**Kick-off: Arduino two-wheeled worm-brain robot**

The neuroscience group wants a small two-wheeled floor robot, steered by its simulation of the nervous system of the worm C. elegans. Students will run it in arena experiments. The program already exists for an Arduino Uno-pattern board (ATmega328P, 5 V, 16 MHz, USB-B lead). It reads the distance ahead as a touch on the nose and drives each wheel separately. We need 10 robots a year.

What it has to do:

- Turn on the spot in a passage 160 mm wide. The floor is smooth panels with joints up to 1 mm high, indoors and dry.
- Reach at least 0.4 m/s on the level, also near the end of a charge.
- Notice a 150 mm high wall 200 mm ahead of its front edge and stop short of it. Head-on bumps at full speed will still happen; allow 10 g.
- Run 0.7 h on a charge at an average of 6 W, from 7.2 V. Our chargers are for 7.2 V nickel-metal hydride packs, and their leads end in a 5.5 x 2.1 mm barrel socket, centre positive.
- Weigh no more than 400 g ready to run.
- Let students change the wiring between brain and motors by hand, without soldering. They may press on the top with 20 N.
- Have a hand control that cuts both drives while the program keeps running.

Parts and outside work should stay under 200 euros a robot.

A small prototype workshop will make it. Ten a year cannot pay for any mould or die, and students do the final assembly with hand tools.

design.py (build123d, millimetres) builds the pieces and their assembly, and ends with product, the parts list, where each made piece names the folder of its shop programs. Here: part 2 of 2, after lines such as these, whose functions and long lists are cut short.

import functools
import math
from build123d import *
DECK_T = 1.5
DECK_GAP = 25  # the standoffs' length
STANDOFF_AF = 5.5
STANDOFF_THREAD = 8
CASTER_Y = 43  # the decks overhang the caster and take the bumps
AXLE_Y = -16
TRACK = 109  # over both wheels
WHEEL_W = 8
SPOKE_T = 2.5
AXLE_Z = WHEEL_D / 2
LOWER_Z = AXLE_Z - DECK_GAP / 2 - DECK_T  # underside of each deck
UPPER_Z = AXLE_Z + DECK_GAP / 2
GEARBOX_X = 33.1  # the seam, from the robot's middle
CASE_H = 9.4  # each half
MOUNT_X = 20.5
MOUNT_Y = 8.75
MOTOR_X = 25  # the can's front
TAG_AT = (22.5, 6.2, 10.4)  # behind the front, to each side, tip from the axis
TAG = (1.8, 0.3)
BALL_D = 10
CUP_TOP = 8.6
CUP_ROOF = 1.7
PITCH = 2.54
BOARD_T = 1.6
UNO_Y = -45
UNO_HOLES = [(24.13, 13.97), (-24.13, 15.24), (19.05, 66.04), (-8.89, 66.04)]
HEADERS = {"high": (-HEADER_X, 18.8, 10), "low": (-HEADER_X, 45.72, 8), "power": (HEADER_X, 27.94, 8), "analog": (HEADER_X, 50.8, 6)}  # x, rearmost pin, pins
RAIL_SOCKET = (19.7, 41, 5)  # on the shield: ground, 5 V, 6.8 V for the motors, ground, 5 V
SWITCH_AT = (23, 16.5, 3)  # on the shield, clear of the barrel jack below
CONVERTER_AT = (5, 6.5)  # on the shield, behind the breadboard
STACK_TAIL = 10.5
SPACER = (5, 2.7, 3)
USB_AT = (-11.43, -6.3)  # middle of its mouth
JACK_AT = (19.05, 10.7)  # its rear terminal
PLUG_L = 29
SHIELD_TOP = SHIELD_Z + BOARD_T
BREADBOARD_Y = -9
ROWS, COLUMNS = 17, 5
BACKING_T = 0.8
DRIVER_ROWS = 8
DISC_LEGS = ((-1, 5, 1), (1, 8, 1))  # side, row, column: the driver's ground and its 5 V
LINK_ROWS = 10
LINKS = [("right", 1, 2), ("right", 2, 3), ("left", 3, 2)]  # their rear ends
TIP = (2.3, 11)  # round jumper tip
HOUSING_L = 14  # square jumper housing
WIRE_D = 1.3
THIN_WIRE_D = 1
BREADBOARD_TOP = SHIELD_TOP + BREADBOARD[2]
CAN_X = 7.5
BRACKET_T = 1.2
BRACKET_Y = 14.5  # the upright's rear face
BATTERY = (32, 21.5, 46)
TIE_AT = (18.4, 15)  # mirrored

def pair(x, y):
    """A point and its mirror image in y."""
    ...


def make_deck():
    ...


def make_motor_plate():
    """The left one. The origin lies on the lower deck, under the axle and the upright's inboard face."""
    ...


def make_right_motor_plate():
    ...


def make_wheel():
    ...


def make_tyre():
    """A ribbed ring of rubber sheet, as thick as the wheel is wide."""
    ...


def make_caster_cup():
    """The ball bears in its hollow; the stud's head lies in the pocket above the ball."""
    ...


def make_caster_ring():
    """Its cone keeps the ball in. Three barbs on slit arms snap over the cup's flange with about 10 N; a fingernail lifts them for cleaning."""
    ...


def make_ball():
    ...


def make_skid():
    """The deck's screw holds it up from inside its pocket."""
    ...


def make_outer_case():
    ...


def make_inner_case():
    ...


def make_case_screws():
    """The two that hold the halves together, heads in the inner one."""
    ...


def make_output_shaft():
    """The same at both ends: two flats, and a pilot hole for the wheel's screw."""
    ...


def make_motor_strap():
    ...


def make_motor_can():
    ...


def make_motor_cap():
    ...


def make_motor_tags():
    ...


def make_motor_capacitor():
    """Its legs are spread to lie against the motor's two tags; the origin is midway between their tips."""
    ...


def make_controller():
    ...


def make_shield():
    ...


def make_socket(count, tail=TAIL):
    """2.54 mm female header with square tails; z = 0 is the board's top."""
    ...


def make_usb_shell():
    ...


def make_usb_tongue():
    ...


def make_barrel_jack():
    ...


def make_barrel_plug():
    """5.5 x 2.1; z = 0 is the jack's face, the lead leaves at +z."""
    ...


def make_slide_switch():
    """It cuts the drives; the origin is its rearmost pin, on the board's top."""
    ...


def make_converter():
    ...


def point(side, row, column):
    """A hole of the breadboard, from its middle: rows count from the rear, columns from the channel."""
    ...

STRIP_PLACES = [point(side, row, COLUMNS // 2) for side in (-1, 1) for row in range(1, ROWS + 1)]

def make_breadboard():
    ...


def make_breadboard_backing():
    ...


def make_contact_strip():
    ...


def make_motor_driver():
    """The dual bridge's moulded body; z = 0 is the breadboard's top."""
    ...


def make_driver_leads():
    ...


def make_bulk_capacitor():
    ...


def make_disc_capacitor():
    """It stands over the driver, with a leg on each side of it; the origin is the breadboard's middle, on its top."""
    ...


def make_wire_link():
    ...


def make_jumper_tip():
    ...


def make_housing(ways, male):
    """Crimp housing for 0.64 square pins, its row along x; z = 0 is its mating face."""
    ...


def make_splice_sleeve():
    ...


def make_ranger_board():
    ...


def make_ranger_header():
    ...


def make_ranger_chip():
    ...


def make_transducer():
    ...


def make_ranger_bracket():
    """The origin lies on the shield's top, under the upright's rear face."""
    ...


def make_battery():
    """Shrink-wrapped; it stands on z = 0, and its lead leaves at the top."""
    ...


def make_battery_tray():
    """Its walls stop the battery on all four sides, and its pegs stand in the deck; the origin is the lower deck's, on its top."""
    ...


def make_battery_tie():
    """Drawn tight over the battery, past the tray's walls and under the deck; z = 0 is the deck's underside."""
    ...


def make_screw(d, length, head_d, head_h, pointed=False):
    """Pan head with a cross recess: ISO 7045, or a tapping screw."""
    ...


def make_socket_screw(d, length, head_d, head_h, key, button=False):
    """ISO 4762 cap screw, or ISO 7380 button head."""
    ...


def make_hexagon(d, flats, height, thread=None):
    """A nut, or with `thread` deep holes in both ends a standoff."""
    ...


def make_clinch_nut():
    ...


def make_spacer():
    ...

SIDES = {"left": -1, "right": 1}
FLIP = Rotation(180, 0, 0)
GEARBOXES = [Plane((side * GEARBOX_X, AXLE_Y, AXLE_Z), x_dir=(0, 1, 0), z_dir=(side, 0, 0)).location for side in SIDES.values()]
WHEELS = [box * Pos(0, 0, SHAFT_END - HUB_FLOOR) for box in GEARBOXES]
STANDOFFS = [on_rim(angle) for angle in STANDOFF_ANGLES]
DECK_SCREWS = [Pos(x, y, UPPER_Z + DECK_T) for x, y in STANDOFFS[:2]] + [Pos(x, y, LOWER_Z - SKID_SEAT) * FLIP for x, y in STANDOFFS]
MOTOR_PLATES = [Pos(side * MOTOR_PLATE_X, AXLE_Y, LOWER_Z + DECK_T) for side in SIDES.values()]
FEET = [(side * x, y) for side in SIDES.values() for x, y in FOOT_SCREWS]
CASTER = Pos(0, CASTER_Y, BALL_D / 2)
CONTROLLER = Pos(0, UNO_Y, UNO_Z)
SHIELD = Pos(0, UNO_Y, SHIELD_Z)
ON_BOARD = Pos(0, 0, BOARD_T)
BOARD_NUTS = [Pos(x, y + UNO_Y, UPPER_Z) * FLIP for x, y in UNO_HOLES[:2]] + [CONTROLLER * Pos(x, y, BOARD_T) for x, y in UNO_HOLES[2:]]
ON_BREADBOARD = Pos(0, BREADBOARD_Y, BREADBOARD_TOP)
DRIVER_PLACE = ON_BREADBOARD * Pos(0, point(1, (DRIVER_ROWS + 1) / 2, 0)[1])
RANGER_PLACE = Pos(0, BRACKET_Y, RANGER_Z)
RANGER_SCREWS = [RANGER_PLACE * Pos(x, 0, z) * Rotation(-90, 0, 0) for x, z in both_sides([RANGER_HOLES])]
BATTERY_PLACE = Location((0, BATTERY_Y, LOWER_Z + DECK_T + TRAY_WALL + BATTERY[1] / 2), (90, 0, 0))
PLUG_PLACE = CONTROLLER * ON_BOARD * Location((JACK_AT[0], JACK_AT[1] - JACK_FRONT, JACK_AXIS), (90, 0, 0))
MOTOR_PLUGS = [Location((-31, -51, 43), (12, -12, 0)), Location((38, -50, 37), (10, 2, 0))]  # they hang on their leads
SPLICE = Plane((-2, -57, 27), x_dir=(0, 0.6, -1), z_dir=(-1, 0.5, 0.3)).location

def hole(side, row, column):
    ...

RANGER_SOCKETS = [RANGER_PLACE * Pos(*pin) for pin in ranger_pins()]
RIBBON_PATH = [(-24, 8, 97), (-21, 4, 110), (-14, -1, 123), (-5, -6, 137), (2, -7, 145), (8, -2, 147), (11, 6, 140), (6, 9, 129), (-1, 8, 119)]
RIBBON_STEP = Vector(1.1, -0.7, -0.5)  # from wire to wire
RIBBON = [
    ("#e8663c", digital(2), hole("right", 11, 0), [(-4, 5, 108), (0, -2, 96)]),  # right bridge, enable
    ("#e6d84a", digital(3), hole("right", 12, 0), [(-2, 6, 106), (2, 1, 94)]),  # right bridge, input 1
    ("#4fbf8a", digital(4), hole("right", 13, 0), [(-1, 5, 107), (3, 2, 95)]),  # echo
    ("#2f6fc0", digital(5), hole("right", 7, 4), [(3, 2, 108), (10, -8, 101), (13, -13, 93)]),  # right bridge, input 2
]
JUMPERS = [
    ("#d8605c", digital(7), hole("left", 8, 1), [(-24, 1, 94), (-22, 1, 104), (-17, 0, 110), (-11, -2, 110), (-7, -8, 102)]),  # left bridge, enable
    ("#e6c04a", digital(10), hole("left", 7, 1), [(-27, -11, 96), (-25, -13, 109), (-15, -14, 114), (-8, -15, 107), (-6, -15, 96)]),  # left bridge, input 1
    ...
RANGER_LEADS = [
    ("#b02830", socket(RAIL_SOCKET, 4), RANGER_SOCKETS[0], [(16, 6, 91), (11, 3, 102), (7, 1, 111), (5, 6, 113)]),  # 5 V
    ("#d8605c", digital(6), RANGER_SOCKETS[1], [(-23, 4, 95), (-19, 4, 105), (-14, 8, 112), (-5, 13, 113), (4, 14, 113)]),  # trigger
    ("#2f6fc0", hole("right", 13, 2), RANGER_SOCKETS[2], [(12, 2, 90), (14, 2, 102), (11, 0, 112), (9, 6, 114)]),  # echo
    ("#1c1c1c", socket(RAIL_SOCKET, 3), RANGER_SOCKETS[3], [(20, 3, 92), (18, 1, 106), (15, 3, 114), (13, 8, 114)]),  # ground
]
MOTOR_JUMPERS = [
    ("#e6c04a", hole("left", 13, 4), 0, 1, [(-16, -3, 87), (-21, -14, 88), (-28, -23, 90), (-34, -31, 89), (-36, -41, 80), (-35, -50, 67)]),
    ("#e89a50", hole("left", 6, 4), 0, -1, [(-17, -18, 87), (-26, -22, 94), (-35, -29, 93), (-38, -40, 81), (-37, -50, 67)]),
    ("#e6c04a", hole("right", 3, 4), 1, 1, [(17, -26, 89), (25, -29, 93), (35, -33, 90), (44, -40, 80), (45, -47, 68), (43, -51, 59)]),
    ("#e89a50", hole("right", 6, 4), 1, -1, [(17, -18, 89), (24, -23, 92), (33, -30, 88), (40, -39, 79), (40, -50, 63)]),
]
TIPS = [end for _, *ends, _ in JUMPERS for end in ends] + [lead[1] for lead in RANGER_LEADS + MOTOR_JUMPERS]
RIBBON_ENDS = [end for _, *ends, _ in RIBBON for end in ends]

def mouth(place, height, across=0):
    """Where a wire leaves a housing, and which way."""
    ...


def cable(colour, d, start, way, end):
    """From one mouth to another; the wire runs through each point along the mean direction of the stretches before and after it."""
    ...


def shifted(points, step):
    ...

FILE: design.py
def cables():
    wires = []
    for k, (colour, start, end, way) in enumerate(RIBBON):
        wires.append(cable(colour, WIRE_D, mouth(start, HOUSING_L), shifted(RIBBON_PATH, RIBBON_STEP * (k - 1.5)) + way, mouth(end, HOUSING_L)))
    wires += [cable(colour, WIRE_D, mouth(start, TIP[1]), way, mouth(end, TIP[1])) for colour, start, end, way in JUMPERS]
    wires += [cable(colour, WIRE_D, mouth(start, TIP[1]), way, mouth(end, HOUSING_L)) for colour, start, end, way in RANGER_LEADS]
    wires += [cable(colour, WIRE_D, mouth(start, TIP[1]), way, mouth(MOTOR_PLUGS[k], HOUSING_L, pole * PITCH / 2)) for colour, start, k, pole, way in MOTOR_JUMPERS]
    back, side, tip = TAG_AT
    for pole, white, thin in ((1, "#e8eef4", "#c03028"), (-1, "#b8c4d0", "#1c1c1c")):
        tags = [mouth(box * Location((MOTOR_X + back, pole * flip * side, 0.5 - tip), (0, -90, 0)), TAG[1] / 2) for box, flip in zip(GEARBOXES, SIDES.values())]
        half = 0.7 * pole
        channel = [(20.3, -6, 32 + half), (20.3, 4, AXLE_Z + half), (20.3, 14, AXLE_Z + 2 * half), (22, 23, AXLE_Z + 5 * pole)]  # between the battery and a motor plate
        # the left motor's white lead loops behind the robot, then passes under the controller and down the deck's middle slot
        way = [(-24 + pole, -51 + half, 23 + pole), (-17, -56, 27 + pole), (-12, -61, 36 + pole), (-5, -64, 42 + pole), (3 - half, -63 + half, 48), (3 - half, -56, 52 - half), (-half, -48, 46.5), (-half, -41, 45.5), (-half, -33, 45.3),
               (-half, -27, 42.5), (-half, -23, 39.5), (-6, -18 - half, 37 + half), (-15, -14, 35.5 + half), *[(-x, y, z) for x, y, z in channel]]
        wires.append(cable(white, WIRE_D, mouth(MOTOR_PLUGS[0] * FLIP, HOUSING_L, pole * PITCH / 2), way, tags[0]))
        way = [(32 + half, -47 - half, 18 - half), (22, -48 - half, 21 - half), (16 - half, -40, 26 + half), (17, -26, 34 + half), (19, -16, 35 + half), *channel]
        wires.append(cable(thin, THIN_WIRE_D, mouth(MOTOR_PLUGS[1] * FLIP, HOUSING_L, pole * PITCH / 2), way, tags[1]))
    for pole, colour in ((1, "#d8483c"), (-1, "#1c1c1c")):  # battery lead, through the splice
        half = pole * PITCH / 2
        way = shifted([(16, -82, 53), (10, -80, 47), (11, -73, 39), (11, -66, 27)], (0, -pole, 0)) + [mouth(SPLICE, z, -half)[0] for z in (-7, -4, 0, 4)]
        way += shifted([(-13, -49, 32), (-9, -39, 30), (-3, -26, 30)], (0, 0, half))
        wires.append(cable(colour, WIRE_D, mouth(PLUG_PLACE, PLUG_L, 0.7 * pole), way, mouth(BATTERY_PLACE * Pos(0, 2 + half), BATTERY[2])))
    return wires


if __name__ == "__main__":
    deck, wheel, tyre = make_deck(), make_wheel(), make_tyre()
    outer_case, inner_case, strap, shaft = make_outer_case(), make_inner_case(), make_motor_strap(), make_output_shaft()
    can, cap, tags, motor_capacitor = make_motor_can(), make_motor_cap(), make_motor_tags(), make_motor_capacitor()
    clinch_nut = make_clinch_nut()
    standoff, skid = make_hexagon(3, STANDOFF_AF, DECK_GAP, STANDOFF_THREAD), make_skid()
    nut_m3, nut_m25, nut_m2 = make_hexagon(3, 5.5, 2.4), make_hexagon(2.5, 5, 2), make_hexagon(2, 4, 1.6)
    deck_screw, motor_screw, ranger_screw = make_screw(3, 8, 5.6, 2.4), make_screw(3, 25, 5.6, 2.4), make_screw(2, 5, 4, 1.6)
    case_screws, wheel_screw = make_case_screws(), make_screw(2, 8, 3.8, 1.66, pointed=True)
    low_screw = make_socket_screw(3, 6, 5.7, 1.65, 2, button=True)  # under the controller, clear of its sockets' legs, and under the motor plates' feet
    front_screw = make_socket_screw(2.5, 10, 4.7, 1.4, 1.5, button=True)  # head down, over the battery
    board_screw, bracket_screw = make_socket_screw(2.5, 10, 4.5, 2.5, 2), make_socket_screw(2.5, 6, 4.5, 2.5, 2)
    spacer, strip, link, transducer = make_spacer(), make_contact_strip(), make_wire_link(), make_transducer()
    socket_8, stacking_8 = make_socket(8), make_socket(8, STACK_TAIL)
    jumper_tip, ribbon_end, ranger_socket = make_jumper_tip(), make_housing(1, True), make_housing(1, False)
    motor_plug, motor_socket = make_housing(2, True), make_housing(2, False)
    header_at = {name: ON_BOARD * Pos(x, y) for name, (x, y, _) in HEADERS.items()}
    breadboard_base = Pos(0, BREADBOARD_Y, SHIELD_TOP)

    assembly = Compound(children=[
        *[Pos(0, 0, z) * deck for z in (LOWER_Z, UPPER_Z)],  # Deck
        *[Location((x, y, LOWER_Z + DECK_T), (0, 0, 30)) * standoff for x, y in STANDOFFS],  # Standoff
        *[place * deck_screw for place in DECK_SCREWS],  # Deck screw
        *[Pos(x, y, LOWER_Z) * skid for x, y in STANDOFFS],  # Skid
        *[Pos(x, y, UPPER_Z + DECK_T) * low_screw for x, y in STANDOFFS[2:]],  # Low screw
        CASTER * make_caster_cup(),  # Caster cup-1
        CASTER * make_caster_ring(),  # Caster ring-1
        CASTER * make_ball(),  # Caster ball-1
        CASTER * Pos(0, 0, CUP_TOP - CUP_ROOF) * FLIP * make_socket_screw(3, 10, 5.7, 1.65, 2, button=True),  # Caster stud-1
        *[Pos(0, CASTER_Y, z) * nut_m3 for z in (BALL_D / 2 + CUP_TOP, LOWER_Z + DECK_T)],  # Caster nut
        *[box * outer_case for box in GEARBOXES],  # Outer case
        *[box * FLIP * inner_case for box in GEARBOXES],  # Inner case
        *[box * FLIP * case_screws for box in GEARBOXES],  # Case screw
        *[box * can for box in GEARBOXES],  # Motor can
        *[box * cap for box in GEARBOXES],  # Motor cap
        *[box * tags for box in GEARBOXES],  # Motor tags
        *[box * strap for box in GEARBOXES],  # Motor strap
        *[box * shaft for box in GEARBOXES],  # Output shaft
        *[box * Pos(MOTOR_X + TAG_AT[0] + TAG[1] / 2, 0, -TAG_AT[2]) * motor_capacitor for box in GEARBOXES],  # Motor capacitor
        MOTOR_PLATES[0] * make_motor_plate(),  # Motor plate-1
        MOTOR_PLATES[1] * make_right_motor_plate(),  # Right motor plate-1
        *[Pos(x, y, LOWER_Z + 2 * DECK_T) * clinch_nut for x, y in FEET],  # Foot nut
        *[Pos(x, y, LOWER_Z) * FLIP * low_screw for x, y in FEET],  # Foot screw
        *[box * Pos(x, y, -CASE_H - DECK_T) * FLIP * motor_screw for box in GEARBOXES for x, y in pair(MOUNT_X, MOUNT_Y)],  # Motor screw
        *[box * Pos(x, y, CASE_H) * nut_m3 for box in GEARBOXES for x, y in pair(MOUNT_X, MOUNT_Y)],  # Motor nut
        *[place * wheel for place in WHEELS],  # Wheel
        *[place * tyre for place in WHEELS],  # Tyre
        *[place * Pos(0, 0, WHEEL_W / 2 + SPOKE_T) * wheel_screw for place in WHEELS],  # Wheel screw
        BATTERY_PLACE * make_battery(),  # Battery-1
        Pos(0, 0, LOWER_Z + DECK_T) * make_battery_tray(),  # Battery tray-1
        Pos(0, TIE_AT[1], LOWER_Z) * make_battery_tie(),  # Battery tie-1
        SPLICE * make_splice_sleeve(),  # Splice sleeve-1
        PLUG_PLACE * make_barrel_plug(),  # Barrel plug-1
        CONTROLLER * make_controller(),  # Controller-1
        *[CONTROLLER * Pos(x, y, -SPACER[2]) * spacer for x, y in UNO_HOLES],  # Board spacer
        *[CONTROLLER * Pos(x, y, BOARD_T) * board_screw for x, y in UNO_HOLES[:2]],  # Board screw
        *[Pos(x, y + UNO_Y, UPPER_Z) * FLIP * front_screw for x, y in UNO_HOLES[2:]],  # Front board screw
        *[place * nut_m25 for place in BOARD_NUTS],  # Board nut
        CONTROLLER * ON_BOARD * Pos(*USB_AT) * make_usb_shell(),  # USB socket-1
        CONTROLLER * ON_BOARD * Pos(*USB_AT) * make_usb_tongue(),  # USB tongue-1
        CONTROLLER * ON_BOARD * Pos(*JACK_AT) * make_barrel_jack(),  # Barrel jack-1
        CONTROLLER * header_at["high"] * make_socket(10),  # Socket 10 way-1
        *[CONTROLLER * header_at[name] * socket_8 for name in ("low", "power")],  # Socket 8 way
        CONTROLLER * header_at["analog"] * make_socket(6),  # Socket 6 way-1
        SHIELD * make_shield(),  # Shield-1
        SHIELD * header_at["high"] * make_socket(10, STACK_TAIL),  # Stacking header 10 way-1
        *[SHIELD * header_at[name] * stacking_8 for name in ("low", "power")],  # Stacking header 8 way
        SHIELD * header_at["analog"] * make_socket(6, STACK_TAIL),  # Stacking header 6 way-1
        SHIELD * ON_BOARD * Pos(*RAIL_SOCKET[:2]) * make_socket(RAIL_SOCKET[2]),  # Rail socket-1
        SHIELD * ON_BOARD * Pos(*SWITCH_AT[:2]) * make_slide_switch(),  # Slide switch-1
        SHIELD * ON_BOARD * Pos(*CONVERTER_AT) * make_converter(),  # Converter-1
        breadboard_base * make_breadboard(),  # Breadboard-1
        breadboard_base * make_breadboard_backing(),  # Breadboard backing-1
        *[breadboard_base * Pos(x, y, BACKING_T) * strip for x, y in STRIP_PLACES],  # Contact strip
        DRIVER_PLACE * make_motor_driver(),  # Motor driver-1
        DRIVER_PLACE * make_driver_leads(),  # Driver leads-1
        hole("left", 10.5, 3) * make_bulk_capacitor(),  # Bulk capacitor-1
        ON_BREADBOARD * make_disc_capacitor(),  # Disc capacitor-1
        *[hole(side, row + LINK_ROWS / 2, column) * link for side, row, column in LINKS],  # Wire link
        *[place * jumper_tip for place in TIPS],  # Jumper tip
        *[place * ribbon_end for place in RIBBON_ENDS],  # Ribbon end
        *[place * ranger_socket for place in RANGER_SOCKETS],  # Ranger socket
        *[place * motor_plug for place in MOTOR_PLUGS],  # Motor plug
        *[place * FLIP * motor_socket for place in MOTOR_PLUGS],  # Motor socket
        Pos(0, BRACKET_Y, SHIELD_TOP) * make_ranger_bracket(),  # Ranger bracket-1
        *[SHIELD * Pos(x, y, BOARD_T + BRACKET_T) * bracket_screw for x, y in UNO_HOLES[2:]],  # Bracket screw
        *[SHIELD * Pos(x, y) * FLIP * nut_m25 for x, y in UNO_HOLES[2:]],  # Bracket nut
        RANGER_PLACE * make_ranger_board(),  # Ranger board-1
        RANGER_PLACE * make_ranger_header(),  # Ranger header-1
        RANGER_PLACE * make_ranger_chip(),  # Ranger chip-1
        *[RANGER_PLACE * Location((side * CAN_X, 0, 0), (-90, 0, 0)) * transducer for side in SIDES.values()],  # Transducer
        *[place * Pos(0, 0, BRACKET_T) * ranger_screw for place in RANGER_SCREWS],  # Ranger screw
        *[place * Pos(0, 0, -BOARD_T) * FLIP * nut_m2 for place in RANGER_SCREWS],  # Ranger nut
    ])

    def copies(name, *numbers):
        return [f"{name}-{n}" for n in numbers]

    def made(folder, material, finish):
        return {"folder": folder, "material": material, "finish": finish}

    def bought(name, material, finish, grams, **more):
        return {"bought": name, "material": material, "finish": finish, "grams": grams, **more}

    def plugged_into(place):
        """The strip or header under a jumper's end."""
        x, y, z = place.position
        if math.isclose(z, BREADBOARD_TOP):
            return f"Contact strip-{(x > 0) * ROWS + round((y - BREADBOARD_Y) / PITCH + (ROWS + 1) / 2)}"
        if x > 0:
            return "Rail socket-1"
        return "Stacking header 8 way-1" if y > UNO_Y + HEADERS["low"][1] - 1 else "Stacking header 10 way-1"

    def put(names, way=(0, 0, 1), travel=20, **more):
        return {"put": [names] if isinstance(names, str) else names, "from": list(way), "travel": travel, **more}

    def drive_steps(n, side):
        """One gearmotor bolted to its plate, and its wheel."""
        inboard, outboard, two = (-side, 0, 0), (side, 0, 0), (2 * n - 1, 2 * n)
        unit = [f"{part}-{n}" for part in ("Outer case", "Inner case", "Case screw", "Motor can", "Motor cap", "Motor tags", "Motor strap", "Output shaft")]
        return [
            {"group": f"plate {n}", "steps": [{"put": [PLATES[n - 1]]}, put(copies("Foot nut", *two), travel=30)]},
            {"group": f"drive {n}", "steps": [
                {"put": unit}, put(f"Motor capacitor-{n}", inboard), put(f"@plate {n}", inboard), put(copies("Motor screw", *two), inboard, 30), put(copies("Motor nut", *two), outboard)]},
            {"group": f"wheel {n}", "steps": [{"put": [f"Wheel-{n}"]}, put(f"Tyre-{n}", outboard)]},
        ]

    GEARMOTOR = "gear motor, TT pattern, 48:1, 3 to 6 V, 200 rpm, stall 1 A and 0.08 N m, double-ended shaft"
    RANGER_UNIT = "ultrasonic ranger module 40 kHz, 10 mm transducers, 5 V 15 mA, 2 to 200 cm"
    DRIVER_UNIT = "SN754410NE dual H-bridge motor driver, DIP-16, 4.5 to 36 V, 1 A, 2 A peak, with clamp diodes and thermal shutdown"
    BREADBOARD_UNIT = "solderless mini breadboard, 170 points, 2 A a strip, adhesive back"
    USB_UNIT = "USB type B board socket"
    SOCKETS = ["Socket 10 way-1", "Socket 8 way-1", "Socket 8 way-2", "Socket 6 way-1"]
    STACKING = [name.replace("Socket", "Stacking header") for name in SOCKETS]
    STRIPS = copies("Contact strip", *range(1, 2 * ROWS + 1))
    RANGER_PARTS = ["Ranger board-1", "Ranger header-1", "Ranger chip-1", "Transducer-1", "Transducer-2"]
    PLATES = ["Motor plate-1", "Right motor plate-1"]
    FOUR, DOWN, BEHIND = (1, 2, 3, 4), (0, 0, -1), (0, -1, 0)
    DRIVES = [(n, name, side) for n, (name, side) in enumerate(SIDES.items(), 1)]

    product = {
        "name": "Nematoduino two-wheeled worm-brain robot",
        "yearly": 10,
        "pieces": {
            "Deck": made("deck", "aluminium 5052-H32", "#8e2a30 anodised aluminium"),
            "Motor plate": made("motor_plate", "aluminium 5052-H32", "#8e2a30 anodised aluminium"),
            "Right motor plate": made("right_motor_plate", "aluminium 5052-H32", "#8e2a30 anodised aluminium"),
            "Ranger bracket": made("ranger_bracket", "aluminium 5052-H32", "#202024 anodised aluminium"),
            "Wheel": made("wheel", "PA12", "black plastic"),
            "Tyre": made("tyre", "rubber NR", "black rubber"),
            "Caster cup": made("caster_cup", "PA12", "white plastic"),
            "Caster ring": made("caster_ring", "PA12", "white plastic"),
            "Battery tray": made("battery_tray", "PA12", "black plastic"),
            "Skid": made("skid", "PA12", "black plastic"),
            "Controller": made("controller", "FR4", "#1c2026 plastic"),
            "Shield": made("shield", "FR4", "#2c4058 plastic"),
            "Standoff": bought("hexagon standoff M3 x 25, female-female, 5.5 across flats, brass", "brass", "brass", 4.82, threads=[
                {"male": False, "d": 3, "pitch": 0.5, "from": [0, 0, z], "to": [0, 0, z + way * STANDOFF_THREAD]} for z, way in ((0, 1), (DECK_GAP, -1))]),
            "Deck screw": {"bought": "ISO7045 M3x8"},
            "Low screw": {"bought": "ISO7380 M3x6"},
            "Motor screw": {"bought": "ISO7045 M3x25"},
            "Motor nut": {"bought": "ISO4032 M3"},
            "Foot screw": {"bought": "ISO7380 M3x6"},
            "Foot nut": {"bought": "CLINCH M3", "finish": "blackened steel"},
            "Wheel screw": {"bought": "TAPPING 2x8"},
            "Caster ball": {"bought": "BALL 10"},
            "Caster stud": {"bought": "ISO7380 M3x10"},
            "Caster nut": {"bought": "ISO4032 M3"},
            "Board screw": {"bought": "ISO4762 M2.5x10"},
            "Front board screw": {"bought": "ISO7380 M2.5x10"},
            "Board nut": {"bought": "ISO4032 M2.5"},
            "Board spacer": bought("round spacer M2.5 x 3, bore 2.7, outside 5, nylon", "pa6", "black plastic", 0.05),
            "Bracket screw": {"bought": "ISO4762 M2.5x6"},
            "Bracket nut": {"bought": "ISO4032 M2.5"},
            "Ranger screw": {"bought": "ISO7045 M2x5"},
            "Ranger nut": {"bought": "ISO4032 M2"},
            "Outer case": bought(GEARMOTOR, "abs", "#e8c838 plastic", 5.3),
            "Inner case": bought(GEARMOTOR, "abs", "#e8c838 plastic", 5.3),
            "Case screw": bought(GEARMOTOR, "steel", "blackened steel", 0.4),
            "Motor can": bought(GEARMOTOR, "steel", "zinc steel", 15.5),
            "Motor cap": bought(GEARMOTOR, "nylon", "black plastic", 1.5),
            "Motor tags": bought(GEARMOTOR, "brass", "brass", 0.025),
            "Motor strap": bought(GEARMOTOR, "pc", "clear", 0.4, flexible=True),
            "Output shaft": bought(GEARMOTOR, "nylon", "white plastic", 1),
            "Motor capacitor": bought("ceramic disc capacitor 100 nF 50 V, 4 mm", "ceramic", "#c88a3c plastic", 0.1),
            "Battery": bought("NiMH battery pack 7.2 V, 0.8 Ah, six HR03 cells with resettable fuse and lead", "steel cells in pvc", "dark grey plastic", 78),
            "Battery tie": bought("releasable cable tie 2.5 x 160, nylon, 80 N", "pa66", "black plastic", 0.45, flexible=True),
            "Splice sleeve": bought("heat-shrink sleeve over the battery lead's two splices", "polyolefin", "black plastic", 0.3),
            "Barrel plug": bought("DC barrel plug 5.5 x 2.1 with lead, 2.5 A", "pvc and brass", "black plastic", 4),
            "Barrel jack": bought("DC barrel socket 5.5 x 2.1 for boards, 2.5 A", "pbt and brass", "black plastic", 1.65),
            "USB socket": bought(USB_UNIT, "brass", "nickel", 2.8),
            "USB tongue": bought(USB_UNIT, "pbt", "white plastic", 0.5),
            **{f"Socket {n} way": bought(f"female header 1x{n}, 2.54 pitch, 3 A", "pbt and bronze", "black plastic", round(0.07 * n, 2)) for n in (6, 8, 10)},
            **{f"Stacking header {n} way": bought(f"stacking female header 1x{n}, 2.54 pitch, 3 A", "pbt and bronze", "black plastic", round(0.1 * n, 2)) for n in (6, 8, 10)},
            "Rail socket": bought("female header 1x5, 2.54 pitch, 3 A", "pbt and bronze", "black plastic", 0.35),
            "Slide switch": bought("slide switch for boards, one pole, two ways, 2.54 pitch", "pbt and brass", "black plastic", 0.6),
            "Converter": bought("step-down converter module 2 A, adjustable, with coil and enable pin, 9 x 7 x 4", "epoxy", "black plastic", 0.7),
            "Breadboard": bought(BREADBOARD_UNIT, "abs", "white plastic", 7.5),
            "Breadboard backing": bought(BREADBOARD_UNIT, "adhesive tape", "white plastic", 0.3),
            "Contact strip": bought(BREADBOARD_UNIT, "phosphor bronze", "nickel", 0.16),
            "Motor driver": bought(DRIVER_UNIT, "epoxy", "#2a2a2e plastic", 0.75),
            "Driver leads": bought(DRIVER_UNIT, "copper", "nickel", 0.3),
            "Bulk capacitor": bought("electrolytic capacitor 100 uF 16 V, 6.3 x 7", "aluminium", "#7fb2d8 plastic", 0.35),
            "Disc capacitor": bought("ceramic disc capacitor 100 nF 100 V, 9.5 mm", "ceramic", "#8c3438 plastic", 0.45),
            "Wire link": bought("preformed breadboard link 25.4, 22 AWG", "copper in pvc", "white plastic", 0.17),
            "Jumper tip": bought("jumper wire's moulded pin end, 26 AWG", "pvc and brass", "black plastic", 0.12),
            "Ribbon end": bought("crimp housing 1 way with pin, 2.54 pitch", "pa66 and brass", "black plastic", 0.15),
            "Ranger socket": bought("crimp housing 1 way with socket, 2.54 pitch", "pa66 and brass", "black plastic", 0.13),
            "Motor plug": bought("crimp housing 2 way with pins, 2.54 pitch, 3 A", "pa66 and brass", "black plastic", 0.3),
            "Motor socket": bought("crimp housing 2 way with sockets, 2.54 pitch, 3 A", "pa66 and brass", "black plastic", 0.26),
            "Ranger board": bought(RANGER_UNIT, "FR4", "#b03848 plastic", 1.8),
            "Ranger header": bought(RANGER_UNIT, "pbt and brass", "black plastic", 0.3),
            "Ranger chip": bought(RANGER_UNIT, "epoxy", "black plastic", 0.15),
            "Transducer": bought(RANGER_UNIT, "aluminium", "aluminium", 0.8),
        },
        "bodies": {
            "frame": ["Deck-1"],
            **{f"{name} wheel": [f"{piece}-{n}" for piece in ("Wheel", "Tyre", "Wheel screw", "Output shaft")] for n, name, _ in DRIVES},
            "caster ball": ["Caster ball-1"],
        },
        "joins": [
            *[[f"{a}-{n}", f"{b}-{n}", how] for n in (1, 2) for a, b, how in (
                ("Tyre", "Wheel", "press"), ("Motor capacitor", "Motor tags", "solder"), ("Motor plug", "Motor socket", "press"))],
            *[[f"Foot nut-{n}", PLATES[(n - 1) // 2], "press"] for n in FOUR],
            ["Caster ring-1", "Caster cup-1", "snap"], ["USB tongue-1", "USB socket-1", "press"],
            ["Battery tie-1", "Battery-1", "tie"], ["Battery tie-1", "Deck-1", "tie"], ["Barrel plug-1", "Barrel jack-1", "press"],
            *[[name, "Controller-1", "solder"] for name in (*SOCKETS, "USB socket-1", "Barrel jack-1")],
            *[[name, "Shield-1", "solder"] for name in (*STACKING, "Rail socket-1", "Slide switch-1", "Converter-1")],
            *[[upper, lower, "press"] for upper, lower in zip(STACKING, SOCKETS)],
            ["Breadboard backing-1", "Shield-1", "glue"],
            *[["Driver leads-1", plugged_into(hole(side, row, 0)), "press"] for side in SIDES for row in range(1, DRIVER_ROWS + 1)],
            *[["Bulk capacitor-1", plugged_into(hole("left", row, 0)), "press"] for row in (10, 11)],
            *[["Disc capacitor-1", plugged_into(ON_BREADBOARD * Pos(*point(*leg))), "press"] for leg in DISC_LEGS],
            *[[f"Wire link-{n}", plugged_into(hole(side, row + end, 0)), "press"] for n, (side, row, _) in enumerate(LINKS, 1) for end in (0, LINK_ROWS)],
            *[[f"{name}-{n}", plugged_into(place), "press"] for name, places in (("Jumper tip", TIPS), ("Ribbon end", RIBBON_ENDS)) for n, place in enumerate(places, 1)],
            *[[name, "Ranger header-1", "press"] for name in copies("Ranger socket", *FOUR)],
        ],
        "joints": [
            *[{"name": f"{name} wheel", "type": "hinge", "on": "frame", "moves": f"{name} wheel", "at": [side * GEARBOX_X, AXLE_Y, AXLE_Z], "axis": [-1, 0, 0]} for _, name, side in DRIVES],
            {"name": "caster", "type": "ball", "on": "frame", "moves": "caster ball", "at": list(CASTER.position), "axis": [-1, 0, 0]},
        ],
        # At 6 V a gearmotor turns 200 rpm on 0.16 A and stalls at 0.08 N m on 1 A; a quarter of that torque is for good.
        # Of the 6.8 V rail the driver drops 1.7 V running and 2.35 V at a stall, which leaves 170 rpm, and 0.055 N m on 0.74 A.
        # More than 0.025 N m a wheel would lift the caster, so the controller ramps starts and reversals over 0.5 s.
        "drives": [{"joint": f"{name} wheel", "by": [f"Outer case-{n}", f"Output shaft-{n}"], "rated": 0.02, "peak": 0.055, "speed": 1020} for n, name, _ in DRIVES],
        "rolls": {"along": [0, 1, 0], "wheels": [["left wheel", "Tyre-1"], ["right wheel", "Tyre-2"], ["caster.turn", "Caster ball-1"]]},
        # Rails
        #   7.2 V, 0.5 to 0.9 A running, 1.6 A with both wheels held: battery (0.5 ohm), splice, barrel plug, the controller's 1.5 A resettable fuse, VIN.
        #     The pulled barrel plug also fits the charger's lead.
        #   6.8 V, 0.4 to 0.8 A running, 1.5 A at most: VIN, the shield's 2 A step-down converter, rail socket, left row 10 with the bulk capacitor, left row 1.
        #     As the pack runs down, the converter stays on and passes what there is. The motors see 5.1 V at most.
        #   5 V, 0.12 A: VIN, a diode and the controller's low-dropout regulator, or USB through its fuse; rail socket to right row 8 and to the ranger.
        #     With the cells down to 1.1 V and both wheels held, the regulator still gets 5.4 V. The diode keeps USB off the motors' rail.
        #   Ground: rail socket to the ranger and to right row 5; the driver's lead frame joins rows 4 and 5 of both sides; left row 4 to left row 11.
        # Driver: SN754410, 1 A a bridge and 2 A peak, with clamp diodes; it loses 0.9 W on a level floor, and its thermal shutdown guards held wheels.
        #   row     1      2    3    4, 5     6    7    8
        #   left    VCC2   2A   2Y   ground   1Y   1A   1,2EN      pins 8 to 1
        #   right   3,4EN  3A   3Y   ground   4Y   4A   VCC1       pins 9 to 16
        #   The three links carry right rows 1 and 2 to rows 11 and 12, and left row 3 to row 13.
        # Left motor: 2Y and 1Y, yellow and orange jumpers, plug, white lead; inputs D10 and D11, enable D7.
        # Right motor: 3Y and 4Y, yellow and orange jumpers, plug, red and black lead; inputs D3 and D5, enable D2.
        # Ranger: trigger D6; echo D4, by way of right row 13.
        # Stop: the slide switch at the shield's right edge shuts the converter down and so cuts both drives, with or without USB
        # No brakes or encoders; pull-downs on D2 and D7 keep both bridges off during reset.
        "cables": cables(),
        "order": [
            *[step for n, _, side in DRIVES for step in drive_steps(n, side)],
            {"group": "caster", "steps": [{"put": ["Caster cup-1"]}, put("Caster stud-1", DOWN), put("Caster nut-1"), put("Caster ball-1", DOWN), put("Caster ring-1", DOWN)]},
            {"group": "controller", "steps": [{"put": ["Controller-1"]}, put(SOCKETS), put(["USB socket-1", "USB tongue-1"]), put("Barrel jack-1")]},
            {"group": "upper deck", "steps": [
                {"put": ["Deck-2"]}, put(copies("Standoff", *FOUR), DOWN), put(copies("Deck screw", 1, 2) + copies("Low screw", 1, 2)),
                put(copies("Board spacer", *FOUR)), put("@controller"), put(copies("Board screw", 1, 2)), put(copies("Front board screw", 1, 2), DOWN, 40),
                put(copies("Board nut", 1, 2), DOWN, 30), put(copies("Board nut", 3, 4))]},
            {"group": "shield", "steps": [
                {"put": ["Shield-1"]}, put([*STACKING, "Rail socket-1", "Slide switch-1", "Converter-1"]), put(["Breadboard-1", "Breadboard backing-1", *STRIPS]), put("Ranger bracket-1"),
                put(copies("Bracket screw", 1, 2), travel=40), put(copies("Bracket nut", 1, 2), DOWN),
                put(RANGER_PARTS, BEHIND), put(copies("Ranger screw", 1, 2), (0, 1, 0)), put(copies("Ranger nut", 1, 2), BEHIND)]},
            {"put": ["Deck-1"]}, put("@caster", DOWN), put("Caster nut-2"),
            *[step for n in (1, 2) for step in (put(f"@drive {n}", travel=30), put(copies("Foot screw", 2 * n - 1, 2 * n), DOWN))],
            put("Battery tray-1", travel=30), put("Battery-1", travel=30), {"put": ["Battery tie-1"], "in_place": "tied"},
            put("@upper deck", travel=40), put(copies("Skid", *FOUR), DOWN), put(copies("Deck screw", 3, 4, 5, 6), DOWN, 25),
            *[step for n, _, side in DRIVES for step in (put(f"@wheel {n}", (side, 0, 0)), put(f"Wheel screw-{n}", (side, 0, 0)))],
            put("@shield"), put(["Motor driver-1", "Driver leads-1"]), put(copies("Wire link", 1, 2, 3)), put(["Bulk capacitor-1", "Disc capacitor-1"]),
            *[put(f"{name}-{n + 1}") for name, places in (("Jumper tip", TIPS), ("Ribbon end", RIBBON_ENDS), ("Ranger socket", RANGER_SOCKETS)) for n in range(len(places))],
            # The motors' sockets and the splice sleeve are crimped and shrunk on their leads beforehand, and hang on them
            put(copies("Motor socket", 1, 2), BEHIND), *[put(f"Motor plug-{n}", mouth(place, 0)[1]) for n, place in enumerate(MOTOR_PLUGS, 1)],
            put("Splice sleeve-1", BEHIND), put("Barrel plug-1", BEHIND),
        ],
        "show": [
            {"light": True, "seconds": 0.4},
            {"move": {"roll": 200}, "seconds": 2.2},
            {"move": {"roll": 40}, "seconds": 1.8},
            {"move": {"roll": 160}, "seconds": 1.6},
        ],
        "spec": {"size": [TRACK, None, None], "grams": 320, "volts": 7.2, "watts": 6, "run_hours": 0.7},
    }
